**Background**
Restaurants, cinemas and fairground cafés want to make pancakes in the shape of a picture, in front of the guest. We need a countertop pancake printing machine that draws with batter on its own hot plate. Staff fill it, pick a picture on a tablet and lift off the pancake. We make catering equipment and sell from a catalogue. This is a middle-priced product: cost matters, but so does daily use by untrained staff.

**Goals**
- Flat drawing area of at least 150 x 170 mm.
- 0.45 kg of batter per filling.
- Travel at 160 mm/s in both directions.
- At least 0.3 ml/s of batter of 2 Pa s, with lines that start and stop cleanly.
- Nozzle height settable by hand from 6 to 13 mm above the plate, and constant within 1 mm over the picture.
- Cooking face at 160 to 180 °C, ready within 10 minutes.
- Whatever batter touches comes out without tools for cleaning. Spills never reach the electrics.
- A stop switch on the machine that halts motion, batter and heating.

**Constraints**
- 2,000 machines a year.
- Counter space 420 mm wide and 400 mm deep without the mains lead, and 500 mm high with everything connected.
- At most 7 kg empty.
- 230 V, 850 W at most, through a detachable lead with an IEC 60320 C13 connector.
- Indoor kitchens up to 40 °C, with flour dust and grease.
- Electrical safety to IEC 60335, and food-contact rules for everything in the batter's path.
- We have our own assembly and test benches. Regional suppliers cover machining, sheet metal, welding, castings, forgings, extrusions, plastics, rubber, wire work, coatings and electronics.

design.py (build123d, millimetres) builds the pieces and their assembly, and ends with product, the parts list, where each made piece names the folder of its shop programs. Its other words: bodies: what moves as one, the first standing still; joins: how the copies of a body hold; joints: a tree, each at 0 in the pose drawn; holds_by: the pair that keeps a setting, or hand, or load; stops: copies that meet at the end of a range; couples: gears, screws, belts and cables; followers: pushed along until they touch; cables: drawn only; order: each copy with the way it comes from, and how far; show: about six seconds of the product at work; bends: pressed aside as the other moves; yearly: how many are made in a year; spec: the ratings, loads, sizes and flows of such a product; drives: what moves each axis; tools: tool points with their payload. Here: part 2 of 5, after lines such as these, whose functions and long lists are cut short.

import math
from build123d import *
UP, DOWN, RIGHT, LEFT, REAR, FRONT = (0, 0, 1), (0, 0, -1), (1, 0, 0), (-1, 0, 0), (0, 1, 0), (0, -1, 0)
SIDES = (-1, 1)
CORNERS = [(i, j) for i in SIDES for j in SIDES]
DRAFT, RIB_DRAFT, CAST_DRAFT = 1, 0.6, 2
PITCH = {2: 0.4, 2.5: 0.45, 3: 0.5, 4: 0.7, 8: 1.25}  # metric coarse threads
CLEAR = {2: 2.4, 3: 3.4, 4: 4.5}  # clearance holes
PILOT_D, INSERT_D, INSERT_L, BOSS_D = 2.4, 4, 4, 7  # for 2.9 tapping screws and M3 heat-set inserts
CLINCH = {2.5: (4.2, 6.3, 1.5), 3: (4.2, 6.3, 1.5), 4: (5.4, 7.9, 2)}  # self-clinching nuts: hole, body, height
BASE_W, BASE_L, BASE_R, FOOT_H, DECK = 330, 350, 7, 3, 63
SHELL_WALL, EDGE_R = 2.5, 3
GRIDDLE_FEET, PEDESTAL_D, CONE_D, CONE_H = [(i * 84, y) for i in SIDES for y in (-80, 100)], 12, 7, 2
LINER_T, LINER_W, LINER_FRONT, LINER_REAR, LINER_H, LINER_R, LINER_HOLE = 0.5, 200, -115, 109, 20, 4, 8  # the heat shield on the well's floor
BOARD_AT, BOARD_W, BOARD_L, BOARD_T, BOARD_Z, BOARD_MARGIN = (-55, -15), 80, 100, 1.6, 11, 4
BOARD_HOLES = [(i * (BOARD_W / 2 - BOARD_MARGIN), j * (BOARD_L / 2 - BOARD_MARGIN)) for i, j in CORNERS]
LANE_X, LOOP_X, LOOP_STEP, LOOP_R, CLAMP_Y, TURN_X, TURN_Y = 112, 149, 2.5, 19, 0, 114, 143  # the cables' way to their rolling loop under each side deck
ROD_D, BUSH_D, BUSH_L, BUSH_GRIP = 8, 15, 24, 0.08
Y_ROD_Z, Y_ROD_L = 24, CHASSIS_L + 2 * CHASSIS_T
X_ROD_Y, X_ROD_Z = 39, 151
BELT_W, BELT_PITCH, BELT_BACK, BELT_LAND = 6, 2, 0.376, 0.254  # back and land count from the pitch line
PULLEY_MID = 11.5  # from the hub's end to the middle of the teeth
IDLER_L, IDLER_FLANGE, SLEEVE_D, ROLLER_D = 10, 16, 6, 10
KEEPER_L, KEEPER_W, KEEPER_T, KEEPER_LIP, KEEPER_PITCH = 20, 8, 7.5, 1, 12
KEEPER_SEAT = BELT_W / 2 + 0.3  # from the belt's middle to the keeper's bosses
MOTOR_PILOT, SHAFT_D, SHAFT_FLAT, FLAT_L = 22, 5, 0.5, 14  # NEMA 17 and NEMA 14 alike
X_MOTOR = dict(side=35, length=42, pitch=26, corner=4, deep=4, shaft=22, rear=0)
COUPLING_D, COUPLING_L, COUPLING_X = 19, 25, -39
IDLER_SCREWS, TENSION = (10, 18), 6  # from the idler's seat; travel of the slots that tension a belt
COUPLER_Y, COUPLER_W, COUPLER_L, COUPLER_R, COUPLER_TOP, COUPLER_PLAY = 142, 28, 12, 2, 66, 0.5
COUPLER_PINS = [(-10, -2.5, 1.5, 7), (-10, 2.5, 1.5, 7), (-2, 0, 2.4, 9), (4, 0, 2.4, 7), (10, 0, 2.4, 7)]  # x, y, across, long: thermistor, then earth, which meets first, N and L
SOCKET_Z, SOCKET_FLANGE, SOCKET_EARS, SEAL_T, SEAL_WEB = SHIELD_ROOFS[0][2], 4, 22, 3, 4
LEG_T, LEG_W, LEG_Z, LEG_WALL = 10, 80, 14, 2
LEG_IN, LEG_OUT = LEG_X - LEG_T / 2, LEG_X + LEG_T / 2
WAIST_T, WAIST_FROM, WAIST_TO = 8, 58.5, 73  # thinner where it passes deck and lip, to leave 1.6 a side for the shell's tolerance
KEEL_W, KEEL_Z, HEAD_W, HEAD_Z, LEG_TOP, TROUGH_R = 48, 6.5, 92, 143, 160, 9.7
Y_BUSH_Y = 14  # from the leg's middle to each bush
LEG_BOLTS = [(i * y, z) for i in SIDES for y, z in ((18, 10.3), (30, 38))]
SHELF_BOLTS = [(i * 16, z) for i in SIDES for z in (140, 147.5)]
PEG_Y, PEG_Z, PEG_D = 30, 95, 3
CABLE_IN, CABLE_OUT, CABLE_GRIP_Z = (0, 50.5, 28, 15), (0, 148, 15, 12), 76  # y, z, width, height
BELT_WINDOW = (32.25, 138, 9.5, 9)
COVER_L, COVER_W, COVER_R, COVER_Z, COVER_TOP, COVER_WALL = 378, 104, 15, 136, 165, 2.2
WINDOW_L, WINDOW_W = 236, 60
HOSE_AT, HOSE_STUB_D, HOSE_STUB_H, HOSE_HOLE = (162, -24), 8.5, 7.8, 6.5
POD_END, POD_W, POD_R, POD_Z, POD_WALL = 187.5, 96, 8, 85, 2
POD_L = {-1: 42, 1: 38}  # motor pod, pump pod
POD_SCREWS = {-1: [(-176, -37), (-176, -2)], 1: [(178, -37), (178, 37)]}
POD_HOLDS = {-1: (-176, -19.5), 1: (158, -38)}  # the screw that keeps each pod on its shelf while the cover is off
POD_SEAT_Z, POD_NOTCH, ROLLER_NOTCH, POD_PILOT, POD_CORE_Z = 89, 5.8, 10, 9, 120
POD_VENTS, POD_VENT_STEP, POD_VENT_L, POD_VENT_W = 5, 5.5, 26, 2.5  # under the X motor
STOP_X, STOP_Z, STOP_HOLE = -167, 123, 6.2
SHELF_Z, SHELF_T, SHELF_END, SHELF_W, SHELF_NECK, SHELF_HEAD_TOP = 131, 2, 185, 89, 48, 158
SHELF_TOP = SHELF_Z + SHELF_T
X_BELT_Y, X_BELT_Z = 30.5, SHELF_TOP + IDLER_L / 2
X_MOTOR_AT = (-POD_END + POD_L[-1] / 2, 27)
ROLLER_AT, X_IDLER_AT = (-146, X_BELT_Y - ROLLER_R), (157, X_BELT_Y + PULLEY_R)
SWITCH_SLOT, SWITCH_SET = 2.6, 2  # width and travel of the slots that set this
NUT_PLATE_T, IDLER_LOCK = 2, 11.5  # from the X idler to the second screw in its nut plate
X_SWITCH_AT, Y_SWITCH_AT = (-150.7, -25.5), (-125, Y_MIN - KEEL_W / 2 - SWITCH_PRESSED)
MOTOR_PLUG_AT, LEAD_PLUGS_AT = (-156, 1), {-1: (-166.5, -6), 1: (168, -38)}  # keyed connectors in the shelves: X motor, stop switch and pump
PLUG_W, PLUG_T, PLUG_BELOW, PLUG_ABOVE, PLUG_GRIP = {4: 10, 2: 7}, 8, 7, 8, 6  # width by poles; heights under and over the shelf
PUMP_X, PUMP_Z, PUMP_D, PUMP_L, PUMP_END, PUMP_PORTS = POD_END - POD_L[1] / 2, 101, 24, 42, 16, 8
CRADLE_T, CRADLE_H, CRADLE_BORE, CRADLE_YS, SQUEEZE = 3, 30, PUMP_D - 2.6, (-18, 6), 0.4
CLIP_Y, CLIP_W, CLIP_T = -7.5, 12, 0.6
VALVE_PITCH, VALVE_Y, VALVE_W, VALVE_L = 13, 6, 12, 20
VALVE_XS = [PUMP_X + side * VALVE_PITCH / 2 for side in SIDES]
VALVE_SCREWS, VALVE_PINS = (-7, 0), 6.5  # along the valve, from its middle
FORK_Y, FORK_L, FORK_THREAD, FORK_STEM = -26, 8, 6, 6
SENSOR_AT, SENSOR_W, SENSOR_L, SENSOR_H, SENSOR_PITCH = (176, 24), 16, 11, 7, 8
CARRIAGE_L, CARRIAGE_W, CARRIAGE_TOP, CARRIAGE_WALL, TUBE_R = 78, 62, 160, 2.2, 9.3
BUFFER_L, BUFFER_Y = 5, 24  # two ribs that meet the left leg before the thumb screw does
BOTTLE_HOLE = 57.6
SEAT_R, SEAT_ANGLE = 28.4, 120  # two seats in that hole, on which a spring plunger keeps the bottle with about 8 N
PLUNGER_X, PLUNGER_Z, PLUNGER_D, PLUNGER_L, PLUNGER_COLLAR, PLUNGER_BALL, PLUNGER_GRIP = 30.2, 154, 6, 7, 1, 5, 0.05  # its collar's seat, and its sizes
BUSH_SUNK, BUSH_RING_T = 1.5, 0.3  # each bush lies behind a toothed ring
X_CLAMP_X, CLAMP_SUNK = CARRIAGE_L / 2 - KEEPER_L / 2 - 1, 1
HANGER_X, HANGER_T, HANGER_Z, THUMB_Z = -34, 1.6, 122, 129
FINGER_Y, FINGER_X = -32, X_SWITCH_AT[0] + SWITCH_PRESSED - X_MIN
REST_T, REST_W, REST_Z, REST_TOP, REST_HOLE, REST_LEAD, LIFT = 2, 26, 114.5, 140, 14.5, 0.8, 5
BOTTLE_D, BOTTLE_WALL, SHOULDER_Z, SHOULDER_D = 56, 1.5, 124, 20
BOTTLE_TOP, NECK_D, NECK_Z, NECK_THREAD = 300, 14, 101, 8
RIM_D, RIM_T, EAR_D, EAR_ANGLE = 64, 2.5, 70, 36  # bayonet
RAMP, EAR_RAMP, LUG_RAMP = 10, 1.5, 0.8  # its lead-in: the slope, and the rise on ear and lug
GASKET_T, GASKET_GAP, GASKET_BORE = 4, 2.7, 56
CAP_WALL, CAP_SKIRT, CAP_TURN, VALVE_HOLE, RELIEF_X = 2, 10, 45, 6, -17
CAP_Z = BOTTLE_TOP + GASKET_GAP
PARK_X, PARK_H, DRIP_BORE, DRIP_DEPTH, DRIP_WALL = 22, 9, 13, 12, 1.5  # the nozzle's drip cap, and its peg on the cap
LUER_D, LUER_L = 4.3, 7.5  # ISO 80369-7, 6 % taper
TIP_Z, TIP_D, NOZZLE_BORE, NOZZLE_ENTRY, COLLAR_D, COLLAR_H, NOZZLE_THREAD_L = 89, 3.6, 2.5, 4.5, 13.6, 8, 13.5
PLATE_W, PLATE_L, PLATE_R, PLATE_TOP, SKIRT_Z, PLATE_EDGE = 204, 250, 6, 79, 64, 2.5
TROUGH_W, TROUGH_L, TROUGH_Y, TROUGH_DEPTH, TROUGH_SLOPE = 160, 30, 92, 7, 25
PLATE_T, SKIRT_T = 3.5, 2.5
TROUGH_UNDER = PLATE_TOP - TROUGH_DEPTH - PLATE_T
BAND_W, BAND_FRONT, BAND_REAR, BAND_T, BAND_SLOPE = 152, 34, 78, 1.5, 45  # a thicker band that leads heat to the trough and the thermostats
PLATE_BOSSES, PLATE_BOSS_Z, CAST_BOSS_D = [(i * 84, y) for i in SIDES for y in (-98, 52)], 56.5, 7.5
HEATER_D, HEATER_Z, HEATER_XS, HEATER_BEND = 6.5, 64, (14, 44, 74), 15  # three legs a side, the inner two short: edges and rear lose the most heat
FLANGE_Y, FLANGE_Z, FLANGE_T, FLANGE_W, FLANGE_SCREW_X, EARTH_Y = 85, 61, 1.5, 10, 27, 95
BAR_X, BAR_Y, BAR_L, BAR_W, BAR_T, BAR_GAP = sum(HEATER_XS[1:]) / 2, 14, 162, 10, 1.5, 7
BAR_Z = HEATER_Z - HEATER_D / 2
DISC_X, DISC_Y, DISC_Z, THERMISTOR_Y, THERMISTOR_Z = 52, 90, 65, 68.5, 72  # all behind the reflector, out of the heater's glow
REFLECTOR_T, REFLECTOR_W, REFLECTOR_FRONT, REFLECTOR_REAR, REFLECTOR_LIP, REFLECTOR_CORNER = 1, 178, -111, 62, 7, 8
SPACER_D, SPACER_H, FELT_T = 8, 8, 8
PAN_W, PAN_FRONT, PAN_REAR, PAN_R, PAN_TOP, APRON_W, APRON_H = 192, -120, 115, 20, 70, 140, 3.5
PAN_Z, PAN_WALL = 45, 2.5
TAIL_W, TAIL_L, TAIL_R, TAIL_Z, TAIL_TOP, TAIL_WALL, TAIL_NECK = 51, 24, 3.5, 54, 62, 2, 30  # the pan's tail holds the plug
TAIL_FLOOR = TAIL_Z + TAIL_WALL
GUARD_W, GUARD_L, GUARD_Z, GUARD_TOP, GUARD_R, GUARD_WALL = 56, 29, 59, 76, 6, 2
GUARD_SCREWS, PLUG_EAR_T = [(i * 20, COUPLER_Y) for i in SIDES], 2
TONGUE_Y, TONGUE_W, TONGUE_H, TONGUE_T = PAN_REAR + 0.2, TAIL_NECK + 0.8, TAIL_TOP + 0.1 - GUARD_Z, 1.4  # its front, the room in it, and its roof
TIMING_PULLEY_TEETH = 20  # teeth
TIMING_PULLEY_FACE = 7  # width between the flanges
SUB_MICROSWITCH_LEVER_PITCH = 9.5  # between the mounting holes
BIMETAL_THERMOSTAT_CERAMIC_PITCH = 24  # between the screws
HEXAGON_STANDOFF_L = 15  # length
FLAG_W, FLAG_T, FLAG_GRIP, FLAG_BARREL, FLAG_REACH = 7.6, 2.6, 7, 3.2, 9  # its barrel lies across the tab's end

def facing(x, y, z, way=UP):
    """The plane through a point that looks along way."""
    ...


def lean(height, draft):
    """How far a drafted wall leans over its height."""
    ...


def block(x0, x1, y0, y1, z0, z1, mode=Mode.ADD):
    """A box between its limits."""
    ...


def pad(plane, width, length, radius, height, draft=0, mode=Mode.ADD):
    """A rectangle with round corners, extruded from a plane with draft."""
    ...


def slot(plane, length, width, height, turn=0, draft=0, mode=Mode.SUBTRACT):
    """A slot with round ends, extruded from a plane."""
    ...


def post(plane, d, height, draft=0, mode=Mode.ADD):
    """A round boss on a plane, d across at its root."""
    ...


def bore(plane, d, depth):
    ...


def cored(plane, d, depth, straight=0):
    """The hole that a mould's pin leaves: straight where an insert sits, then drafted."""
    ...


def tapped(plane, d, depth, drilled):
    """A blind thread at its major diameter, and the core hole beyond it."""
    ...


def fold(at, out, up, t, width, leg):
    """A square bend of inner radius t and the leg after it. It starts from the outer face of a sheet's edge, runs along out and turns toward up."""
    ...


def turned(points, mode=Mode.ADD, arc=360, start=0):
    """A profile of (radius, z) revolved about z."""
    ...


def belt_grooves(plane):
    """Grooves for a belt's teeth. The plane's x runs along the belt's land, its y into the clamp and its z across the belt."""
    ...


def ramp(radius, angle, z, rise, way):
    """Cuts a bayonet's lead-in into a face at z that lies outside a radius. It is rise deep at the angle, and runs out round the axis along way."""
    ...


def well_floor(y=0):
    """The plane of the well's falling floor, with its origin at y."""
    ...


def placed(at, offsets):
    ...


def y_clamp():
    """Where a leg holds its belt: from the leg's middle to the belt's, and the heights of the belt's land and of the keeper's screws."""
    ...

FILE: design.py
def make_leg_half():
    """Four alike; two close round a pair of ball bushes and the cables. x = 0 is the face where they meet."""
    half, room = LEG_T / 2, LEG_T / 2 - LEG_WALL
    belt, land, screws = y_clamp()
    edge = [(KEEL_W / 2, KEEL_Z), (KEEL_W / 2, LEG_Z), (LEG_W / 2, LEG_Z), (LEG_W / 2, HEAD_Z), (HEAD_W / 2, HEAD_Z), (HEAD_W / 2, LEG_TOP)]
    inner = [(LEG_W / 2 - LEG_WALL, Y_ROD_Z + TROUGH_R), (LEG_W / 2 - LEG_WALL, HEAD_Z + LEG_WALL), (X_ROD_Y - ROD_D / 2 - LEG_WALL, HEAD_Z + LEG_WALL),
             (X_ROD_Y - ROD_D / 2 - LEG_WALL, LEG_TOP - LEG_WALL)]
    with BuildPart() as seats:  # the bushes' trough, with a rib behind each bush
        post(facing(0, -LEG_W / 2, Y_ROD_Z, REAR), BUSH_D - BUSH_GRIP, LEG_W)
        pad(facing(0, 0, Y_ROD_Z, RIGHT), 2 * (Y_BUSH_Y + BUSH_L + 0.15), 2 * BUSH_D, 0, BUSH_D, RIB_DRAFT, Mode.INTERSECT)
        for side in SIDES:
            pad(facing(BUSH_D / 2, side * (Y_BUSH_Y - 1), Y_ROD_Z, LEFT), 1.8, 2 * BUSH_D, 0, BUSH_D / 2, RIB_DRAFT, Mode.SUBTRACT)
    with BuildPart() as leg:
        block(0, half, -HEAD_W, HEAD_W, 0, LEG_TOP)
        post(facing(0, -LEG_W / 2, Y_ROD_Z, REAR), 2 * TROUGH_R, LEG_W)
        with BuildSketch(Plane.YZ):
            Polygon(*edge, *[(-y, z) for y, z in edge[::-1]], align=None)
        extrude(amount=LEG_T, taper=RIB_DRAFT, mode=Mode.INTERSECT)
        # Belt clamp: a toothed rib under the belt, and two bosses for the keeper
        pad(facing(room, 0, land - 1.4, RIGHT), KEEPER_L + 0.4, 3, 0, belt + BELT_W / 2 + 0.1 - room, RIB_DRAFT)
        for side in SIDES:
            y = side * KEEPER_PITCH / 2
            slot(facing(room, y, screws - 1.5, RIGHT), BOSS_D + 3.4, BOSS_D + 0.4, belt - KEEPER_SEAT - room, 90, RIB_DRAFT, Mode.ADD)
            cored(facing(belt - KEEPER_SEAT, y, screws, LEFT), INSERT_D, belt - KEEPER_SEAT - half, INSERT_L)
        belt_grooves(Plane(origin=(belt, 0, land), x_dir=FRONT, z_dir=RIGHT))
        add(seats.part, mode=Mode.SUBTRACT)
        bore(facing(0, -LEG_W / 2, Y_ROD_Z, REAR), ROD_D + 1, LEG_W)
        with BuildSketch(Plane.YZ):  # the hollow, less bosses and the rib that grips the cables
            Polygon(*inner, *[(-y, z) for y, z in inner[::-1]], align=None)
            with Locations((0, (KEEL_Z + LEG_WALL + LEG_Z) / 2)):
                Rectangle(KEEL_W - 20, LEG_Z - KEEL_Z - LEG_WALL)
            with Locations(*LEG_BOLTS, *SHELF_BOLTS, (-PEG_Y, PEG_Z), (PEG_Y, PEG_Z)):
                Circle(BOSS_D / 2 - 0.3, mode=Mode.SUBTRACT)
        extrude(amount=room, mode=Mode.SUBTRACT)
        block(WAIST_T / 2 - LEG_WALL, room, LEG_WALL - LEG_W / 2, LEG_W / 2 - LEG_WALL, WAIST_FROM - LEG_WALL, WAIST_TO + LEG_WALL)
        block(WAIST_T / 2, half, -LEG_W, LEG_W, WAIST_FROM, WAIST_TO, Mode.SUBTRACT)
        block(1.05, room, -8, 8, CABLE_GRIP_Z - 0.75, CABLE_GRIP_Z + 0.75)
        for y, z, w, h in (CABLE_IN, CABLE_OUT, BELT_WINDOW, (-BELT_WINDOW[0], *BELT_WINDOW[1:])):
            pad(facing(half, y, z, LEFT), w, h, 1.5, half - 1.5, mode=Mode.SUBTRACT)
        for side in SIDES:  # seats for the X rods, open at the top
            slot(facing(0, side * X_ROD_Y, X_ROD_Z + ROD_D, RIGHT), 3 * ROD_D + 0.05, ROD_D + 0.05, half, turn=90)
        for y, z in LEG_BOLTS + SHELF_BOLTS:
            bore(facing(0, y, z, RIGHT), CLEAR[3], half)
        post(facing(0, PEG_Y, PEG_Z, LEFT), PEG_D, 2.5, 2)  # the peg enters the other half's hole
        bore(facing(0, -PEG_Y, PEG_Z, RIGHT), PEG_D + 0.1, room)
    return leg.part


def make_belt_keeper():
    """Holds a belt's ends on their teeth. It seats on z = 0, and the belt's back lies at -y, under the lip."""
    with BuildPart() as keeper:
        pad(facing(0, 0, KEEPER_T, DOWN), KEEPER_L, KEEPER_W, 1, KEEPER_T, RIB_DRAFT)
        block(1 - KEEPER_L / 2, KEEPER_L / 2 - 1, -KEEPER_W / 2 - 1.5, 0, KEEPER_T - KEEPER_LIP, KEEPER_T)
        pad(facing(0, 0, KEEPER_T, DOWN), 5, KEEPER_W - 3.6, 0.8, KEEPER_T - 2, DRAFT, Mode.SUBTRACT)
        for side in SIDES:
            bore(facing(side * KEEPER_PITCH / 2, 0, 0), CLEAR[3], KEEPER_T)
            bore(facing(side * KEEPER_PITCH / 2, 0, KEEPER_T, DOWN), INSERT_D, INSERT_L)  # takes an insert on the carriage, whose screws come from above
    return keeper.part


def plug_hole(at, poles):
    pad(facing(*at, SHELF_Z), PLUG_T + 0.2, PLUG_W[poles] + 0.2, 0, SHELF_T, mode=Mode.SUBTRACT)


def shelf_blank(side):
    """What both shelves share: the plate, and the flange that is bolted to a leg and takes the X rods' screws."""
    t, root = SHELF_T, LEG_OUT + 2 * SHELF_T
    with BuildPart() as shelf:
        block(side * root, side * SHELF_END, -SHELF_W / 2, SHELF_W / 2, SHELF_Z, SHELF_TOP)
        fillet(shelf.edges().filter_by(Axis.Z).group_by(Axis.X)[-1 if side > 0 else 0], POD_R - POD_WALL)
        fold((side * root, 0, SHELF_Z), (-side, 0, 0), UP, t, SHELF_NECK, HEAD_Z + 1 - SHELF_Z + t)
        out = (side, 0, 0)
        pad(facing(side * LEG_OUT, 0, (HEAD_Z + SHELF_HEAD_TOP) / 2, out), HEAD_W - 2, SHELF_HEAD_TOP - HEAD_Z, 2, t)
        pad(facing(side * LEG_OUT, *CABLE_OUT[:2], out), CABLE_OUT[2] + 2, CABLE_OUT[3] + 2, 1.5, t, mode=Mode.SUBTRACT)  # the leg's smaller window keeps the cables off this edge
        for y, z in SHELF_BOLTS:
            bore(facing(side * LEG_OUT, y, z, out), CLINCH[3][0], t)
        for end in SIDES:
            bore(facing(side * LEG_OUT, end * X_ROD_Y, X_ROD_Z, out), CLEAR[4], t)
        for x, y in POD_SCREWS[side] + [POD_HOLDS[side]]:
            bore(facing(x, y, SHELF_Z), CLEAR[3], t)
        plug_hole(LEAD_PLUGS_AT[side], 2)
    return shelf.part


def x_motor_screws():
    return placed(X_MOTOR_AT, [(i * X_MOTOR["pitch"] / 2, j * X_MOTOR["pitch"] / 2) for i, j in CORNERS])


def x_switch_screws():
    return placed(X_SWITCH_AT, [(0, side * SUB_MICROSWITCH_LEVER_PITCH / 2) for side in SIDES])


def valve_screws():
    return [(x, VALVE_Y + y) for x in VALVE_XS for y in VALVE_SCREWS]


def sensor_screws():
    return placed(SENSOR_AT, [(side * SENSOR_PITCH / 2, 0) for side in SIDES])


def x_idler_screws():
    return placed(X_IDLER_AT, [(0, 0), (0, -IDLER_LOCK)])


def make_motor_shelf():
    """Carries the X motor, the guide roller and the X switch."""
    with BuildPart() as shelf:
        add(shelf_blank(-1))
        for places, d in (([X_MOTOR_AT], MOTOR_PILOT + 0.2), (x_motor_screws(), CLEAR[3]), ([ROLLER_AT], 3.2)):  # NEMA 14 face
            with Locations(*[(x, y, SHELF_TOP) for x, y in places]):
                Hole(d / 2, SHELF_T)
        for x, y in x_switch_screws():
            slot(facing(x, y, SHELF_Z), SWITCH_SET + SWITCH_SLOT, SWITCH_SLOT, SHELF_T)
        plug_hole(MOTOR_PLUG_AT, 4)
    return shelf.part


def make_pump_shelf():
    """Carries the X idler, in slots that tension the belt, and the whole air circuit, which is piped in the open before the pod goes on."""
    with BuildPart() as shelf:
        add(shelf_blank(1))
        for x, y in x_idler_screws():
            slot(facing(x, y, SHELF_Z), TENSION + 3.2, 3.2, SHELF_T)
        for places, d in ((valve_screws() + sensor_screws(), CLEAR[2]), ([(PUMP_X, CLIP_Y)], CLEAR[3]), ([(VALVE_XS[0], FORK_Y)], FORK_THREAD + 0.3), ([(VALVE_XS[1], FORK_Y)], 4)):
            with Locations(*[(x, y, SHELF_TOP) for x, y in places]):
                Hole(d / 2, SHELF_T)
        for x in VALVE_XS:
            slot(facing(x, VALVE_Y + VALVE_PINS, SHELF_Z), 9, 4.5, SHELF_T)
    return shelf.part


def cover_body(wall):
    """What lies further than wall inside the bridge cover."""
    with BuildPart() as body:
        pad(facing(0, 0, COVER_Z), COVER_L - 2 * wall, COVER_W - 2 * wall, COVER_R - wall, COVER_TOP - wall - COVER_Z, DRAFT)
        fillet(body.edges().group_by(Axis.Z)[-1], EDGE_R - wall)
    return body.part


def make_bridge_cover():
    under = COVER_TOP - COVER_WALL
    with BuildPart() as cover:
        add(cover_body(0))
        add(cover_body(COVER_WALL), mode=Mode.SUBTRACT)
        slot(facing(0, 0, under), WINDOW_L, WINDOW_W, COVER_WALL)
        bore(facing(*HOSE_AT, under), HOSE_HOLE, COVER_WALL)
        for x, y in POD_SCREWS[-1] + POD_SCREWS[1]:  # bosses that stand on the shelves
            post(facing(x, y, under, DOWN), BOSS_D + 0.6, under - SHELF_TOP, RIB_DRAFT)
            cored(facing(x, y, SHELF_TOP), INSERT_D, under - SHELF_TOP, INSERT_L)
    return cover.part


def pod_body(side, wall):
    """What lies further than wall inside a pod."""
    with BuildPart() as body:
        pad(facing(side * (POD_END - POD_L[side] / 2), 0, COVER_Z, DOWN), POD_L[side] - 2 * wall, POD_W - 2 * wall, POD_R - wall, COVER_Z - POD_Z - wall, DRAFT)
        fillet(body.edges().group_by(Axis.Z)[0], EDGE_R - wall)
    return body.part


def pod_blank(side):
    """A cup that hangs under a shelf on a screw of its own; the cover's two long screws pass through it."""
    floor = POD_Z + POD_WALL
    with BuildPart() as pod:
        add(pod_body(side, 0))
        add(pod_body(side, POD_WALL), mode=Mode.SUBTRACT)
        pad(facing(side * (POD_END - POD_L[side]), 0, COVER_Z, DOWN), 24, SHELF_W + 1.5, 0, POD_NOTCH, DRAFT, Mode.SUBTRACT)  # shelf and belt pass here
        for x, y in POD_SCREWS[side]:
            post(facing(x, y, floor), BOSS_D + 0.4, SHELF_Z - floor, RIB_DRAFT)
            post(facing(x, y, floor), BOSS_D + 2.4, POD_SEAT_Z - POD_Z, DRAFT)
            post(facing(x, y, POD_Z), 6.3, POD_SEAT_Z - POD_Z, DRAFT, Mode.SUBTRACT)
            for z, way in ((POD_SEAT_Z, UP), (SHELF_Z, DOWN)):  # two pins that meet half way
                cored(facing(x, y, z, way), CLEAR[3] + 0.3, (SHELF_Z - POD_SEAT_Z) / 2)
        post(facing(*POD_HOLDS[side], floor), BOSS_D + 0.4, SHELF_Z - floor, RIB_DRAFT)
        cored(facing(*POD_HOLDS[side], POD_Z), 4.4, POD_CORE_Z - POD_Z)
        cored(facing(*POD_HOLDS[side], SHELF_Z, DOWN), PILOT_D, POD_PILOT)
        if side < 0:  # room for the guide roller's nut, and air for the motor
            pad(facing(*ROLLER_AT, COVER_Z, DOWN), 8, 9, 0, ROLLER_NOTCH, DRAFT, Mode.SUBTRACT)
            with BuildSketch(facing(*X_MOTOR_AT, POD_Z)):
                with GridLocations(POD_VENT_STEP, 1, POD_VENTS, 1):
                    SlotOverall(POD_VENT_L, POD_VENT_W, rotation=90)
            extrude(amount=POD_WALL, mode=Mode.SUBTRACT)
    return pod.part


def stop_seat():
    """The inside of the motor pod's front wall where the stop switch sits, looking out."""
    out = (0, -math.cos(math.radians(DRAFT)), -math.sin(math.radians(DRAFT)))
    return facing(STOP_X, POD_WALL - POD_W / 2 + lean(COVER_Z - STOP_Z, DRAFT), STOP_Z, out)


def make_motor_pod():
    with BuildPart() as pod:
        add(pod_blank(-1))
        bore(stop_seat().offset(-1), STOP_HOLE, POD_WALL + 2)
    return pod.part


def make_pump_pod():
    return pod_blank(1)


def cradle_outline():
    """Half the cradle's width at its foot and at its top, and the height of the pump above its foot."""
    floor = POD_Z + POD_WALL
    foot = POD_L[1] / 2 - POD_WALL - lean(COVER_Z - floor, DRAFT) + SQUEEZE
    return round(foot, 1), round(foot + lean(CRADLE_H, DRAFT), 1), PUMP_Z - floor


def make_pump_cradle():
    """A foam collar that steadies the pump in the pod and damps its hum."""
    foot, top, axis = cradle_outline()
    with BuildPart() as cradle:
        with BuildSketch():
            Polygon((-foot, -axis), (foot, -axis), (top, CRADLE_H - axis), (-top, CRADLE_H - axis), align=None)
            Circle(CRADLE_BORE / 2, mode=Mode.SUBTRACT)
        extrude(amount=CRADLE_T)
    return cradle.part


# ---------------------------------------------------------------- carriage and bottle

def x_keeper_y():
    return X_BELT_Y - BELT_BACK - KEEPER_W / 2


def make_carriage():
    """A tray between two bush tubes; the bottle passes through it."""
    end, under = CARRIAGE_L / 2, CARRIAGE_TOP - CARRIAGE_WALL
    seat, land, guide = X_BELT_Z + KEEPER_SEAT, X_BELT_Y + BELT_LAND, REST_W / 2 + 1
    with BuildPart() as gussets:
        pad(facing(HANGER_X + HANGER_T - 1.05, 0, under, DOWN), 2.7, CARRIAGE_W - 0.4, 0, under - HANGER_Z, RIB_DRAFT)
        half = [(guide, HANGER_Z), (CARRIAGE_W / 2, X_ROD_Z - 2), (CARRIAGE_W / 2, under)]
        with BuildSketch(Plane.YZ):
            Polygon(*half, *[(-y, z) for y, z in half[::-1]], align=None)
        extrude(amount=-end, mode=Mode.INTERSECT)
    with BuildPart() as carriage:
        for side in SIDES:
            post(facing(-end, side * X_ROD_Y, X_ROD_Z, RIGHT), 2 * TUBE_R, CARRIAGE_L)
        pad(facing(0, 0, X_ROD_Z), CARRIAGE_L - 1, CARRIAGE_W, 0, CARRIAGE_TOP - X_ROD_Z, DRAFT)
        pad(facing(0, 0, X_ROD_Z), CARRIAGE_L - 1 - 2 * CARRIAGE_WALL, CARRIAGE_W - 2 * CARRIAGE_WALL, 1, under - X_ROD_Z, DRAFT, Mode.SUBTRACT)
        bore(facing(0, 0, under), BOTTLE_HOLE, CARRIAGE_WALL)
        for side in SIDES:  # the bottle's seats, and the plunger's boss
            turned([(SEAT_R, under), (PLUNGER_X, under), (PLUNGER_X, CARRIAGE_TOP), (SEAT_R + 0.5, CARRIAGE_TOP), (SEAT_R, under + CARRIAGE_WALL / 2)], arc=10, start=side * SEAT_ANGLE - 5)
        boss, reach = PLUNGER_D + 3.6, end - PLUNGER_X
        post(facing(PLUNGER_X, 0, PLUNGER_Z, RIGHT), boss, reach)
        block(PLUNGER_X, end, -boss / 2, boss / 2, PLUNGER_Z, under)
        bore(facing(PLUNGER_X, 0, PLUNGER_Z, RIGHT), PLUNGER_D - PLUNGER_GRIP, reach)
        for side in SIDES:
            pad(facing(1.5 - end, side * BUFFER_Y, (X_ROD_Z + CARRIAGE_TOP) / 2, LEFT), 2.2, 7, 0, BUFFER_L + 1.5, RIB_DRAFT)
        # Belt clamp: a toothed wall behind the belt, and two bosses for the keeper
        pad(facing(X_CLAMP_X - 0.1, land + 1.5, X_ROD_Z - 3, DOWN), KEEPER_L, 3.2, 0, X_ROD_Z - 3 - X_BELT_Z + BELT_W / 2 + 0.1, RIB_DRAFT)
        for side in SIDES:
            x = X_CLAMP_X + side * KEEPER_PITCH / 2
            slot(facing(x, x_keeper_y() + 1.3, under, DOWN), BOSS_D + 2.6, BOSS_D, under - seat, 90, RIB_DRAFT, Mode.ADD)
            cored(facing(x, x_keeper_y(), seat), CLEAR[3] + 0.3, CARRIAGE_TOP - seat)
            bore(facing(x, x_keeper_y(), CARRIAGE_TOP, DOWN), 6.2, CLAMP_SUNK)
        belt_grooves(facing(X_CLAMP_X, land, X_BELT_Z))
        # Hanger for the bottle rest: a gusseted web, two guides, and two ribs that hold the thumb screw's nut
        add(gussets.part)
        for side in SIDES:
            pad(facing(HANGER_X + 1.8, side * guide, under, DOWN), 9.2, 2.8, 0, under - HANGER_Z, RIB_DRAFT)
            pad(facing(HANGER_X + HANGER_T + 0.9, side * 3.85, under, DOWN), 4, 2.6, 0, under - HANGER_Z, RIB_DRAFT)
        block(HANGER_X - 4, HANGER_X, -REST_W / 2 - 0.25, REST_W / 2 + 0.25, HANGER_Z, X_ROD_Z, Mode.SUBTRACT)
        bore(facing(HANGER_X, 0, THUMB_Z, RIGHT), CLEAR[3], HANGER_T + 0.3)
        # Finger for the X switch
        pad(facing(-end + 4, FINGER_Y, X_ROD_Z - 3, DOWN), 7, 3, 0, X_ROD_Z - 3 - X_BELT_Z + 2, RIB_DRAFT)
        block(FINGER_X, -end + 4, FINGER_Y - 1.3, FINGER_Y + 1.3, X_BELT_Z - 2, X_BELT_Z + 1)
        for i, j in CORNERS:  # a pressed seat for each ball bush and its ring
            bore(facing(i * end, j * X_ROD_Y, X_ROD_Z, (-i, 0, 0)), BUSH_D - BUSH_GRIP, BUSH_SUNK + BUSH_L)
            post(facing(i * end, j * X_ROD_Y, X_ROD_Z, (-i, 0, 0)), BUSH_D + 0.6, 0.6, 30, Mode.SUBTRACT)
            post(facing(i * end, j * X_ROD_Y, X_ROD_Z, (-i, 0, 0)), BUSH_D - 1, end, DRAFT, Mode.SUBTRACT)
    return carriage.part


def make_bottle_rest():
    """The bottle's shoulder stands round its hole."""
    t = REST_T
    with BuildPart() as rest:
        block(HANGER_X + t, 0, -REST_W / 2, REST_W / 2, REST_Z - t, REST_Z)
        post(facing(0, 0, REST_Z, DOWN), REST_W, t)
        with Locations((0, 0, REST_Z)):
            CounterSinkHole(REST_HOLE / 2, REST_HOLE / 2 + REST_LEAD, t, 90)
        fold((HANGER_X + t, 0, REST_Z - t), LEFT, UP, t, REST_W, REST_TOP - REST_Z + t)
        fillet(rest.edges().filter_by(Axis.X).group_by(Axis.Z)[-1], 2)
        slot(facing(HANGER_X, 0, THUMB_Z, LEFT), 2 * LIFT + 3.1, 3.1, t, turn=90)
    return rest.part


def bottle_inside(wall):
    """The profile of what lies further than wall inside the bottle, down to its shoulder."""
    r = BOTTLE_D / 2 - wall
    return [(SHOULDER_D / 2 - wall / 2, REST_Z + wall), (r, SHOULDER_Z + wall / 2), (r + lean(BOTTLE_TOP - SHOULDER_Z - wall / 2, RIB_DRAFT), BOTTLE_TOP)]


def bottle_blank():
    """The bottle before its neck is tapped. It is open at the top for filling and washing; two ears take the cap."""
    outside, under, core = bottle_inside(0), BOTTLE_TOP - RIM_T, (NECK_THREAD - PITCH[NECK_THREAD]) / 2
    with BuildPart() as bottle:
        turned([(core - 0.3, NECK_Z), (NECK_D / 2 - lean(REST_Z - NECK_Z, DRAFT), NECK_Z), (NECK_D / 2, REST_Z), *outside,
                *bottle_inside(BOTTLE_WALL)[::-1], (core - 0.1, REST_Z + BOTTLE_WALL / 2)])
        inner = outside[-1][0] - BOTTLE_WALL / 2
        for turn in (90, 270):  # the cap's lugs ride up the ears' ramps and squeeze the gasket
            turned([(inner, under), (EAR_D / 2, under), (EAR_D / 2, BOTTLE_TOP), (inner, BOTTLE_TOP)], arc=EAR_ANGLE, start=turn - EAR_ANGLE / 2)
            ramp((RIM_D + EAR_D) / 4, turn + EAR_ANGLE / 2, under, EAR_RAMP, -1)
        turned([(inner, under), (RIM_D / 2, under), (RIM_D / 2, BOTTLE_TOP), (inner, BOTTLE_TOP)])
    return bottle.part


def make_bottle():
    with BuildPart() as bottle:
        add(bottle_blank())
        bore(facing(0, 0, NECK_Z), NECK_THREAD, REST_Z + BOTTLE_WALL - NECK_Z)
    return bottle.part


def cap_radius():
    """Inside the cap's skirt, at its root."""
    return EAR_D / 2 + 0.3

def make_cap():
    """Two lugs, moulded through windows in the top, turn clockwise under the bottle's ears, up to two stops."""
    r, top, foot, lug = cap_radius(), CAP_Z + CAP_WALL, CAP_Z - CAP_SKIRT, BOTTLE_TOP - RIM_T
    flare, span, tip, spigot = lean(CAP_SKIRT, DRAFT), EAR_ANGLE - 6, RIM_D / 2 + 0.3, GASKET_BORE / 2 + 0.1
    with BuildPart() as lugs:
        for turn in (90, 270):
            turned([(tip, lug - CAP_WALL), (r + 1, lug - CAP_WALL), (r + 1, lug), (tip, lug)], arc=span, start=turn - span / 2)
            ramp((RIM_D + EAR_D) / 4, turn - span / 2, lug, -LUG_RAMP, 1)
    with BuildPart() as cap:
        turned([(0, CAP_Z), (r, CAP_Z), (r + flare, foot), (r + flare + CAP_WALL, foot), (r + CAP_WALL, top), (0, top)])
        fillet(cap.edges().filter_by(GeomType.CIRCLE).group_by(Axis.Z)[-1], 1)
        add(lugs.part)
        for turn in (90, 270):
            turned([(tip - 0.3, CAP_Z), (r + 0.1, lug), (r + 0.3, top), (tip - 0.3, top)], Mode.SUBTRACT, span + 2, turn - span / 2 - 1)
            slot(Plane(Rot(Z=turn + EAR_ANGLE / 2 + 1.4) * facing(r - 0.9, 0, CAP_Z, DOWN).location), 3.8, 1.4, CAP_Z - lug, draft=DRAFT, mode=Mode.ADD)
        for turn in range(0, 360, 30):  # finger ribs
            a = math.radians(turn + 15)
            post(facing((r + CAP_WALL) * math.cos(a), (r + CAP_WALL) * math.sin(a), foot), 2.6, CAP_SKIRT, DRAFT)
        turned([(spigot - 1.5, CAP_Z), (spigot - 1.4, CAP_Z - 5.5), (spigot - 0.6, CAP_Z - 5.5), (spigot - 0.05, CAP_Z - GASKET_T), (spigot, CAP_Z)])  # centres cap and gasket
        post(facing(0, 0, top), LUER_D + 2 * CAP_WALL, LUER_L - CAP_WALL, DRAFT)
        post(facing(0, 0, CAP_Z + LUER_L, DOWN), LUER_D, LUER_L, math.degrees(math.atan(0.03)), Mode.SUBTRACT)  # female Luer seat, 6 %
        bore(facing(RELIEF_X, 0, CAP_Z), VALVE_HOLE, CAP_WALL)
        post(facing(PARK_X, 0, top), DRIP_BORE + 0.4, PARK_H, DRAFT)  # the drip cap waits here once the bottle is filled and shut
        post(facing(PARK_X, 0, top + PARK_H, DOWN), DRIP_BORE - 2.2, PARK_H, DRAFT, Mode.SUBTRACT)
    return cap.part


def make_cap_gasket():
    """Sponge, squeezed by a third with about 35 N, so that a hand can turn the cap."""
    with BuildPart() as gasket:
        post(Plane.XY, RIM_D, GASKET_T)
        bore(Plane.XY, GASKET_BORE, GASKET_T)
    return gasket.part


def nozzle_profile():
    """The outside from the tip up: cone, collar, thread relief, M8. The collar is knurled for the fingers, and as wide as the bottle's neck, on whose end it seals."""
    collar, top, r = NECK_Z - TIP_Z, NECK_Z - TIP_Z + NOZZLE_THREAD_L, NECK_THREAD / 2
    return [(TIP_D / 2, 0), (COLLAR_D / 2, collar - COLLAR_H), (COLLAR_D / 2, collar), (r - 0.9, collar), (r - 0.9, collar + 2), (r, collar + 2), (r, top - 0.8), (r - 0.8, top)]


def make_nozzle():
    outside = nozzle_profile()
    top, throat = outside[-1][1], outside[1][1]
    with BuildPart() as nozzle:
        turned([(NOZZLE_BORE / 2, 0), *outside, (NOZZLE_ENTRY / 2, top), (NOZZLE_ENTRY / 2, throat + lean((NOZZLE_ENTRY - NOZZLE_BORE) / 2, 31)), (NOZZLE_BORE / 2, throat)])
    return nozzle.part


# ---------------------------------------------------------------- griddle

def plate_body(wall):
    """What lies further than wall inside the plate's skirt; the top is PLATE_T / SKIRT_T times as thick."""
    deep = wall * PLATE_T / SKIRT_T
    with BuildPart() as body:
        pad(facing(0, 0, SKIRT_Z), PLATE_W - 2 * wall, PLATE_L - 2 * wall, PLATE_R - wall, PLATE_TOP - deep - SKIRT_Z, CAST_DRAFT + wall / SKIRT_T)
        fillet(body.edges().group_by(Axis.Z)[-1], PLATE_EDGE - wall / 2)
        pad(facing(0, TROUGH_Y, PLATE_TOP, DOWN), TROUGH_W + 3 * wall, TROUGH_L + 3 * wall, 9 + 1.5 * wall, TROUGH_DEPTH + deep, TROUGH_SLOPE, Mode.SUBTRACT)
        fillet(body.edges().filter_by_position(Axis.Z, PLATE_TOP - TROUGH_DEPTH - deep - 0.01, PLATE_TOP - TROUGH_DEPTH - deep + 0.01).filter_by(
            lambda e: abs(e.center().X) < TROUGH_W / 2 + 5 and abs(e.center().Y - TROUGH_Y) < TROUGH_L / 2 + 5), 3 + wall)
    return body.part


def disc_screws():
    return [(i * DISC_X + j * BIMETAL_THERMOSTAT_CERAMIC_PITCH / 2, DISC_Y) for i, j in CORNERS]


def flange_screws():
    return [(side * FLANGE_SCREW_X, FLANGE_Y) for side in SIDES]


def plate_threads():
    """The blind threads under the plate: x, y, the height of the mouth, thread, its depth and the drill's."""
    return ([(x, y, PLATE_BOSS_Z, 4, 11, 18) for x, y in PLATE_BOSSES] + [(side * BAR_X, BAR_Y, BAR_Z + BAR_GAP + BAR_T, 3, 6.8, 7.6) for side in SIDES]
            + [(0, THERMISTOR_Y, THERMISTOR_Z, 3, 4, 5)] + [(x, y, FLANGE_Z, 4, 7.6, 8.7) for x, y in flange_screws() + [(0, EARTH_Y)]]
            + [(x, y, DISC_Z, 2.5, 4.8, 5.6) for x, y in disc_screws()])  # M2.5, whose heads clear the brackets' bends


def plate_casting():
    """The plate before its holes are drilled. The heater warms its blackened underside by radiation, which spreads the heat evenly, and nowhere touches it."""
    under = PLATE_TOP - PLATE_T
    with BuildPart() as plate:
        add(plate_body(0))
        add(plate_body(SKIRT_T), mode=Mode.SUBTRACT)
        pad(facing(0, (BAND_FRONT + BAND_REAR) / 2, under, DOWN), BAND_W, BAND_REAR - BAND_FRONT, 4, BAND_T, BAND_SLOPE)
        for x, y, z, _, _, _ in plate_threads():
            root = TROUGH_UNDER + 1 if y > TROUGH_Y - TROUGH_L / 2 else under
            post(facing(x, y, root, DOWN), CAST_BOSS_D + 2 * lean(root - z, CAST_DRAFT), root - z, CAST_DRAFT)
        for side in SIDES:  # the thermostats' seats
            post(facing(side * DISC_X, DISC_Y, TROUGH_UNDER + 1, DOWN), 19, TROUGH_UNDER + 1 - DISC_Z, CAST_DRAFT)
        ceiling = plate.faces().filter_by(Plane.XY).filter_by_position(Axis.Z, under - 0.01, under + 0.01)[0]
        fillet([edge for root in ceiling.inner_wires() for edge in root.edges()], 1)
        band = plate.faces().filter_by(Plane.XY).filter_by_position(Axis.Z, under - BAND_T - 0.01, under - BAND_T + 0.01)[0]
        fillet(band.edges(), 1)
    return plate.part


def make_griddle_plate():
    with BuildPart() as plate:
        add(plate_casting())
        for x, y, z, d, depth, drilled in plate_threads():
            tapped(facing(x, y, z), d, depth, drilled)
    return plate.part


def make_heater_bar():
    """One lies under the heater and one over it, on ceramic spacers."""
    with BuildPart() as bar:
        pad(Plane.XY, BAR_L, BAR_W, 2, BAR_T)
        for side in SIDES:
            bore(facing(side * BAR_X, 0, 0), CLEAR[3], BAR_T)
    return bar.part


def make_reflector():
    """A bright tray, closed all round, that throws the heater's radiation up and shades housing, thermostats and wiring.
    Its lips lie against the plate, and hand on the heat that the tray takes up."""
    t, w, c, gap, passage = REFLECTOR_T, REFLECTOR_W / 2, REFLECTOR_CORNER, 0.4, HEATER_D + 1
    height, heater, inner = PLATE_TOP - PLATE_T - PLATE_BOSS_Z + t, HEATER_Z - PLATE_BOSS_Z + t, HEATER_XS[0] + passage / 2
    corners = [(-w, REFLECTOR_REAR), (-w, REFLECTOR_FRONT + c), (c - w, REFLECTOR_FRONT), (w - c, REFLECTOR_FRONT), (w, REFLECTOR_FRONT + c), (w, REFLECTOR_REAR)]
    with BuildPart() as reflector:
        with BuildSketch():
            Polygon(*corners, align=None)
        extrude(amount=t)
        for a, b in zip(corners, corners[1:] + corners[:1]):
            edge = Vector(b) - Vector(a)
            middle, out, width = Vector(a) + edge / 2, edge.cross(Vector(UP)).normalized(), edge.length - 2 * gap
            rear = a[1] == b[1] == REFLECTOR_REAR
            rim = height - 2 * t - (BAND_T if rear else 0)
            fold(middle, out, UP, t, width, rim)
            if rear:  # under the band, a lip on each side of the cold ends
                for side in SIDES:
                    fold((side * (inner + w - gap) / 2, REFLECTOR_REAR + t, rim), UP, out, t, w - gap - inner, REFLECTOR_LIP)
            elif width > 2 * c:
                fold(middle + out * t + Vector(0, 0, rim), UP, out, t, width, REFLECTOR_LIP)
        for side in SIDES:  # the heater's cold ends pass here
            slot(facing(side * HEATER_XS[0], REFLECTOR_REAR, heater + height / 2, REAR), height + passage, passage, 3 * t, turn=90)
        with Locations(*[(x, y, t) for x, y in PLATE_BOSSES]):
            Hole(CLEAR[4] / 2, t)
    return reflector.part


def insulation_outline():
    """Its corners, which are notched round the spacers."""
    (_, front), (x, rear), r = PLATE_BOSSES[-2], PLATE_BOSSES[-1], SPACER_D / 2 + 0.2
    half = [(x - r, REFLECTOR_FRONT), (x - r, front + r), (REFLECTOR_W / 2, front + r), (REFLECTOR_W / 2, rear - r), (x - r, rear - r), (x - r, REFLECTOR_REAR)]
    return half + [(-u, v) for u, v in half[::-1]]


def make_insulation():
    """A pad of mineral fibre between the reflector and the housing."""
    with BuildPart() as felt:
        with BuildSketch():
            Polygon(*insulation_outline(), align=None)
        extrude(amount=FELT_T)
    return felt.part


def pan_body(wall):
    """What lies further than wall inside the heater housing."""
    with BuildPart() as body:
        pad(facing(0, (PAN_FRONT + PAN_REAR) / 2, PAN_TOP, DOWN), PAN_W - 2 * wall, PAN_REAR - PAN_FRONT - 2 * wall, PAN_R - wall, PAN_TOP - PAN_Z - wall, DRAFT)
    return body.part


def tail_body(wall):
    """What lies further than wall inside the heater housing's tail: a tub for the plug, and a channel for its leads."""
    with BuildPart() as body:
        pad(facing(0, COUPLER_Y, TAIL_TOP, DOWN), TAIL_W - 2 * wall, TAIL_L - 2 * wall, TAIL_R - wall, TAIL_TOP - TAIL_Z - wall, DRAFT)
        pad(facing(0, (PAN_REAR + COUPLER_Y) / 2, TAIL_TOP, DOWN), TAIL_NECK - 2 * wall, COUPLER_Y - PAN_REAR + 8, 0, TAIL_TOP - TAIL_Z - wall, DRAFT)
    return body.part


def make_heater_housing():
    """The black pan under the plate, closed below. It only stands in the well: with the bottle out, a hand in the dip lifts the griddle off its socket."""
    with BuildPart() as pan:
        add(pan_body(0))
        add(tail_body(0))
        add(pan_body(PAN_WALL), mode=Mode.SUBTRACT)
        add(tail_body(TAIL_WALL), mode=Mode.SUBTRACT)
        pad(facing(0, PAN_REAR, PAN_TOP, DOWN), TAIL_NECK + 1, 12, 0, PAN_TOP - TAIL_TOP, DRAFT, Mode.SUBTRACT)
        slot(facing(0, PAN_FRONT + PAN_WALL / 2 + 1, PAN_Z, DOWN), APRON_W, PAN_WALL, APRON_H, draft=DRAFT, mode=Mode.ADD)
        for x, y in GRIDDLE_FEET:  # ring feet, longer in front, so that the plate is level on the falling floor
            seat = well_floor(y).origin.Z
            post(facing(x, y, PAN_Z, DOWN), PEDESTAL_D - 0.5, PAN_Z - seat, DRAFT)
            post(facing(x, y, seat), CONE_D + 0.8 + 2 * lean(LINER_T, 10), PAN_Z - seat, 10, Mode.SUBTRACT)
        split(bisect_by=well_floor().offset(LINER_T))
        for x, y in PLATE_BOSSES:
            bore(facing(x, y, PAN_Z), CLEAR[4], PAN_WALL)
        pad(facing(0, COUPLER_Y, TAIL_Z), COUPLER_W + 4 * COUPLER_PLAY, COUPLER_L + 4 * COUPLER_PLAY, 3, TAIL_WALL, 10, Mode.SUBTRACT)  # the socket enters here
        for x, y in GUARD_SCREWS:
            bore(facing(x, y, TAIL_Z), CLEAR[3], TAIL_WALL)
    return pan.part


def guard_body(wall):
    """What lies further than wall inside the terminal cover."""
    with BuildPart() as body:
        pad(facing(0, COUPLER_Y, GUARD_Z), GUARD_W - 2 * wall, GUARD_L - 2 * wall, GUARD_R - wall, GUARD_TOP - GUARD_Z - wall, CAST_DRAFT)
        fillet(body.edges().group_by(Axis.Z)[-1], EDGE_R - wall)
    return body.part


def tongue_seat():
    return facing(0, (TONGUE_Y + COUPLER_Y) / 2, GUARD_Z)


def make_terminal_cover():
    """The black block behind the plate: a hood over the griddle's plug, with a tongue that laps over the leads' channel under the plate's edge."""
    length, seat, ceiling = COUPLER_Y - TONGUE_Y, TAIL_FLOOR + PLUG_EAR_T, GUARD_TOP - GUARD_WALL
    with BuildPart() as guard:
        add(guard_body(0))
        pad(tongue_seat(), TONGUE_W + 2 * GUARD_WALL, length, 0, TONGUE_H + TONGUE_T, DRAFT)
        pad(facing(0, TONGUE_Y + GUARD_WALL / 2, GUARD_Z), TONGUE_W + 2 * GUARD_WALL, GUARD_WALL, 0, PAN_TOP - GUARD_Z, DRAFT)
        add(guard_body(GUARD_WALL), mode=Mode.SUBTRACT)
        pad(tongue_seat(), TONGUE_W, length + 2, 0, TONGUE_H, DRAFT, Mode.SUBTRACT)
        for x, y in GUARD_SCREWS:  # these stand on the plug's ears
            post(facing(x, y, ceiling, DOWN), BOSS_D - 0.6, ceiling - seat, RIB_DRAFT)
            cored(facing(x, y, seat), PILOT_D, ceiling - seat)
    return guard.part


def make_controller_board():
    with BuildPart() as board:
        pad(Plane.XY, BOARD_W, BOARD_L, 0, BOARD_T)
        with Locations(*[(x, y, BOARD_T) for x, y in BOARD_HOLES]):
            Hole(1.6, BOARD_T)
    return board.part


# ---------------------------------------------------------------- bought parts

SCREW_HEADS = {"ISO7380": {3: (5.7, 1.65), 4: (7.6, 2.2)}, "ISO7045": {2: (4, 1.6), 2.5: (5, 2.1), 3: (5.6, 2.4), 4: (8, 3.1)}, "ISO4762": {2.5: (4.5, 2.5), 3: (5.5, 3)}, "TAPPING": {2.9: (5.5, 2.4), 3.9: (7.4, 3.2)}}


def make_screw(kind, d, length):
    head, high = SCREW_HEADS[kind][d]
    point = (0.3, 0.8 * d) if kind == "TAPPING" else (0.38 * d, 0.12 * d)
    crown = {"ISO7380": [(head / 2, 0.15 * high), (0.45 * head, 0.4 * high), (0.2 * head, high)], "ISO4762": [(head / 2, 0.9 * high), (0.45 * head, high)]}
    with BuildPart() as screw:
        turned([(0, -length), (point[0], -length), (d / 2, point[1] - length), (d / 2, 0), (head / 2, 0),
                *crown.get(kind, [(head / 2, 0.45 * high), (0.3 * head, high)]), (0, high)])
        with BuildSketch(Plane.XY.offset(high)):
            if kind in crown:
                RegularPolygon((0.42 if kind == "ISO4762" else 0.32) * d, 6, major_radius=False)
            else:
                Rectangle(0.9 * d, 0.2 * d)
                Rectangle(0.2 * d, 0.9 * d)
        extrude(amount=-0.55 * high, mode=Mode.SUBTRACT)
    return screw.part


def make_nut(d, across, high):
    with BuildPart() as nut:
        with BuildSketch():
            RegularPolygon(across / 2, 6, major_radius=False)
            Circle(d / 2, mode=Mode.SUBTRACT)
        extrude(amount=high)
    return nut.part


def make_lock_nut():
    """M3, with a nylon insert."""
    with BuildPart() as nut:
        add(make_nut(3, 5.5, 2.4))
        turned([(1.5, 2.4), (2.6, 2.4), (2.2, 4), (1.5, 4)])
    return nut.part


def make_clinch_nut(d):
    """Its body stands on z = 0, its shank in the sheet below."""
    shank, body, high = CLINCH[d]
    with BuildPart() as nut:
        turned([(d / 2, -0.9), (shank / 2, -0.9), (shank / 2, 0), (body / 2, 0), (body / 2, high), (d / 2, high)])
    return nut.part


def make_hose_sleeve():
    """A long grommet, through which the bottle's hose slides as the cover goes on; z = 0 is the cover's underside."""
    r, top = HOSE_STUB_D / 2, COVER_WALL + HOSE_STUB_H
    with BuildPart() as sleeve:
        turned([(2.2, -2), (HOSE_HOLE / 2 - 0.4, -2), (HOSE_HOLE / 2 + 0.6, 0), (HOSE_HOLE / 2, 0), (HOSE_HOLE / 2, COVER_WALL), (r, COVER_WALL), (r, top), (2.2, top)])
    return sleeve.part


def make_shelf_socket(poles):
    """It snaps into a shelf from below, whose underside lies on z = 0; its leads leave at the bottom."""
    w, top = PLUG_W[poles], SHELF_T + PLUG_ABOVE
    with BuildPart() as socket:
        pad(facing(0, 0, -PLUG_BELOW), PLUG_T, w, 0, PLUG_BELOW + top)
        pad(facing(0, 0, 0, DOWN), PLUG_T + 2, w, 0, 1.2)
        with BuildSketch(Plane.XZ):  # the two catches
            for side in SIDES:
                Polygon((side * PLUG_T / 2, SHELF_T), (side * (PLUG_T / 2 + 0.6), SHELF_T), (side * PLUG_T / 2, SHELF_T + 4), align=None)
        extrude(amount=1.5, both=True)
        add(make_shelf_plug(poles, 0.04), mode=Mode.SUBTRACT)
    return socket.part


def make_shelf_plug(poles, tight=0):
    """As it sits in its socket; one corner of its nose is cut off as a key."""
    w, top = PLUG_W[poles], SHELF_T + PLUG_ABOVE
    with BuildPart() as plug:
        pad(facing(0, 0, top, DOWN), PLUG_T - 2 - tight, w - 2, 0, PLUG_ABOVE)
        chamfer(plug.edges().filter_by(Axis.Z)[0], 1.2)
        pad(facing(0, 0, top), PLUG_T, w, 0.5, PLUG_GRIP)
    return plug.part


def make_griddle_socket():
    """It stands on z = 0, with its leads at the front; its contacts lie deep in narrow holes, out of a finger's reach."""
    top = COUPLER_TOP - SOCKET_Z
    with BuildPart() as socket:
        pad(Plane.XY, COUPLER_W, COUPLER_L, COUPLER_R, top)
        chamfer(socket.edges().group_by(Axis.Z)[-1], 1.5)
        pad(Plane.XY, COUPLER_W + 2 * SEAL_WEB, COUPLER_L + 2 * SEAL_WEB, 2, SOCKET_FLANGE)
        slot(Plane.XY, 2 * SOCKET_EARS + 8, 8, PLUG_EAR_T, mode=Mode.ADD)
        for side in SIDES:
            bore(facing(side * SOCKET_EARS, 0, 0), CLEAR[3], PLUG_EAR_T)
        for x, y, d, _ in COUPLER_PINS:
            bore(facing(x, y, top, DOWN), d, 10)
    return socket.part


def make_griddle_plug():
    """A shroud, open below, round five pins; it stands on z = 0, with its leads at the front."""
    deep = COUPLER_TOP + 0.5 - TAIL_FLOOR
    with BuildPart() as plug:
        pad(Plane.XY, COUPLER_W + 5, COUPLER_L + 5, 3, deep + 4.5)
        slot(Plane.XY, 2 * GUARD_SCREWS[1][0] + 6, 8, PLUG_EAR_T, mode=Mode.ADD)
        pad(Plane.XY, COUPLER_W + 1.2, COUPLER_L + 1.2, 2.6, deep, 1.5, Mode.SUBTRACT)
        for x, _ in GUARD_SCREWS:
            bore(facing(x, 0, 0), CLEAR[3], PLUG_EAR_T)
        for x, y, d, length in COUPLER_PINS:
            post(facing(x, y, deep, DOWN), d, length)
    return plug.part


def make_plunger():
    """The back of its collar lies on z = 0."""
    with BuildPart() as plunger:
        post(facing(0, 0, PLUNGER_COLLAR, DOWN), PLUNGER_D, PLUNGER_L)
        post(Plane.XY, PLUNGER_D + 0.5, PLUNGER_COLLAR)
        with Locations((0, 0, PLUNGER_COLLAR + 0.85 - PLUNGER_BALL / 2)):
            Sphere(PLUNGER_BALL / 2)
    return plunger.part


def make_flag():
    """The tab ends at the origin and lies along -y, flat in z; the barrel points along x."""
    with BuildPart() as flag:
        block(-FLAG_W / 2, FLAG_W / 2, -FLAG_GRIP, FLAG_BARREL / 2, -FLAG_T / 2, FLAG_T / 2)
        post(facing(-FLAG_W / 2, FLAG_BARREL / 2, 0, RIGHT), FLAG_BARREL, FLAG_W / 2 + FLAG_REACH)
        bore(facing(FLAG_REACH, FLAG_BARREL / 2, 0, LEFT), 2.2, 5)
        block(-3.15, 3.15, -FLAG_GRIP, 0, -0.38, 0.38, Mode.SUBTRACT)  # its rolled springs stand closer than the tab is thick
    return flag.part


def make_pump_clip():
    """A spring clip round the pump, whose axis is y; its flat back lies against the standoff."""
    r, back = PUMP_D / 2, SHELF_Z - HEXAGON_STANDOFF_L - PUMP_Z
    with BuildPart() as clip:
        with BuildSketch(Plane.XZ):
            for grow, mode in ((CLIP_T, Mode.ADD), (0, Mode.SUBTRACT)):
                Circle(r + grow, mode=mode)
                with Locations((0, (back - CLIP_T + grow) / 2)):
                    Rectangle(8 + 2 * grow, back - CLIP_T + grow, mode=mode)
            with Locations((0, -r)):
                Rectangle(2 * PUMP_D, r, mode=Mode.SUBTRACT)
        extrude(amount=CLIP_W / 2, both=True)
        bore(facing(0, 0, back, DOWN), CLEAR[3], CLIP_T)
    return clip.part


def make_ring(bore_d, d, z0, z1):
    """Washers, inserts, spacers, sleeves and bearing rings."""
    with BuildPart() as ring:
        turned([(bore_d / 2, z0), (d / 2, z0), (d / 2, z1), (bore_d / 2, z1)])
    return ring.part


def make_stud():
    with BuildPart() as stud:
        post(Plane.XY, 4, 12)
        chamfer(stud.edges().group_by(Axis.Z)[-1], 0.45)
    return stud.part


def make_foot():
    with BuildPart() as foot:
        turned([(0, -FOOT_H), (8.4, -FOOT_H), (10, 0), (0, 0)])
    return foot.part


def make_cable_clamp():
    """A self-adhesive clamp for cables side by side."""
    with BuildPart() as clamp:
        block(-8, 8, -8, 8, 0, 5)
        block(-2 * LOOP_STEP, 2 * LOOP_STEP, -8, 8, 1.4, 3.6, Mode.SUBTRACT)
    return clamp.part


def stepper_slice(motor, z0, z1):
    with BuildPart() as body:
        block(-motor["side"] / 2, motor["side"] / 2, -motor["side"] / 2, motor["side"] / 2, z0, z1)
        chamfer(body.edges().filter_by(Axis.Z), motor["corner"])
        bore(facing(0, 0, z0), SHAFT_D + 0.2, z1 - z0)
    return body.part


def make_stepper_caps(motor):
    """Both end caps; the face lies on z = 0, the socket at -y."""
    back = -motor["length"]
    with BuildPart() as caps:
        add(stepper_slice(motor, -8, 0))
        add(stepper_slice(motor, back, back + 9))
        add(make_ring(SHAFT_D + 0.2, MOTOR_PILOT, 0, 2))
        block(-7, 7, -motor["side"] / 2 - 5, -motor["side"] / 2, back + 1, back + 8)
        for i, j in CORNERS:
            bore(facing(i * motor["pitch"] / 2, j * motor["pitch"] / 2, 0, DOWN), 3, motor["deep"])
    return caps.part


def make_stepper_stator(motor):
    return stepper_slice(motor, 9 - motor["length"], -8)


def make_stepper_shaft(motor):
    back = -motor["length"] - motor["rear"]
    with BuildPart() as shaft:
        post(facing(0, 0, back), SHAFT_D, motor["shaft"] - back)
        chamfer(shaft.edges().filter_by(GeomType.CIRCLE), 0.3)
        for z0, z1 in [(motor["shaft"] - FLAT_L, motor["shaft"])] + ([(back, back + motor["rear"] - 2)] if motor["rear"] else []):
            block(-SHAFT_D, SHAFT_D, SHAFT_D / 2 - SHAFT_FLAT, SHAFT_D, z0, z1, Mode.SUBTRACT)
    return shaft.part


COUPLING_SCREWS = [(z, way) for z in (3.5 - COUPLING_L / 2, COUPLING_L / 2 - 3.5) for way in (RIGHT, REAR)]


def make_coupling():
    with BuildPart() as coupling:
        add(make_ring(SHAFT_D, COUPLING_D, -COUPLING_L / 2, COUPLING_L / 2))
        for k in range(5):  # the beams
            with Locations(Location((0, 0, 2.4 * (k - 2)), (0, 0, 180 * k))):
                block(-COUPLING_D, 5, -COUPLING_D, COUPLING_D, -0.3, 0.3, Mode.SUBTRACT)
        for z, way in COUPLING_SCREWS:
            bore(facing(0, 0, z, way), 3.06, COUPLING_D)
    return coupling.part


def coupling_tip(way):
    """A set screw's tip from the axis: on the round of the shaft, or on its flat."""
    return SHAFT_D / 2 - (SHAFT_FLAT if way == REAR else 0)


def make_coupling_screws():
    with BuildPart() as screws:
        for z, way in COUPLING_SCREWS:
            post(facing(0, 0, z, way).offset(coupling_tip(way)), 3, 6)
    return screws.part


def make_idler_wheel():
    """A toothed idler, about its middle; the pulleys' grooves on a hub with two ball bearings."""
    with BuildPart() as wheel:
        add(make_timing_pulley_pulley().moved(Location((0, 0, -PULLEY_MID))))
        post(facing(0, 0, -TIMING_PULLEY_FACE / 2), IDLER_FLANGE, TIMING_PULLEY_FACE, mode=Mode.INTERSECT)
        for side in SIDES:
            post(facing(0, 0, side * TIMING_PULLEY_FACE / 2, (0, 0, side)), IDLER_FLANGE, 1)
        bore(facing(0, 0, -IDLER_L / 2), SLEEVE_D + 0.06, IDLER_L)
    return wheel.part


def make_idler_sleeve():
    """The inner rings, which the screw clamps; a collar at each end keeps the wheel."""
    with BuildPart() as sleeve:
        add(make_ring(3.05, SLEEVE_D, -IDLER_L / 2, IDLER_L / 2))
        for side in SIDES:
            add(make_ring(3.05, SLEEVE_D + 1.5, side * (IDLER_L / 2 - 0.3), side * IDLER_L / 2))
    return sleeve.part


def belt_runs(wheels):
    """The runs and wraps of a belt that goes anticlockwise round wheels (x, y, pitch radius; negative for a roller on its back).
    Each is its start, heading, length and radius, which is 0 on a straight run."""
    lines = []
    for (x0, y0, r0), (x1, y1, r1) in zip(wheels, wheels[1:] + wheels[:1]):
        span = math.hypot(x1 - x0, y1 - y0)
        a = math.atan2(y1 - y0, x1 - x0) - math.asin((r1 - r0) / span)
        lines.append(((x0 + r0 * math.sin(a), y0 - r0 * math.cos(a)), (x1 + r1 * math.sin(a), y1 - r1 * math.cos(a)), a, r1))
    runs = []
    for (start, end, a, r), (_, _, b, _) in zip(lines, lines[1:] + lines[:1]):
        runs += [(start, a, math.dist(start, end), 0), (end, a, (math.copysign(1, r) * (b - a)) % math.tau * abs(r), r)]
    return runs


def belt_point(runs, s, out):
    """The point s along the pitch line, and out toward the belt's back."""
    s %= sum(run[2] for run in runs)
    for (x, y), a, length, r in runs:
        if s <= length + 1e-9:
            b = a + (s / r if r else 0)
            x, y = (x + r * (math.sin(b) - math.sin(a)), y - r * (math.cos(b) - math.cos(a))) if r else (x + s * math.cos(a), y + s * math.sin(a))
            return x + out * math.sin(b), y - out * math.cos(b)
        s -= length


def belt_teeth(runs, clamp):
    """Where the teeth lie along the belt, whose ends meet at clamp."""
    length = sum(run[2] for run in runs)
    count = round(length / BELT_PITCH)
    return [clamp + (k + 0.5) * length / count for k in range(count)]


def wheel_turn(wheels, clamp, k):
    """The angle that brings wheel k's grooves under the belt's teeth."""
    runs = belt_runs(wheels)
    wrap = (2 * k - 1) % len(runs)
    middle = sum(run[2] for run in runs[:wrap]) + runs[wrap][2] / 2
    x, y = belt_point(runs, min(belt_teeth(runs, clamp), key=lambda s: abs(s - middle)), 0)
    return math.degrees(math.atan2(y - wheels[k][1], x - wheels[k][0])) % (360 / TIMING_PULLEY_TEETH)
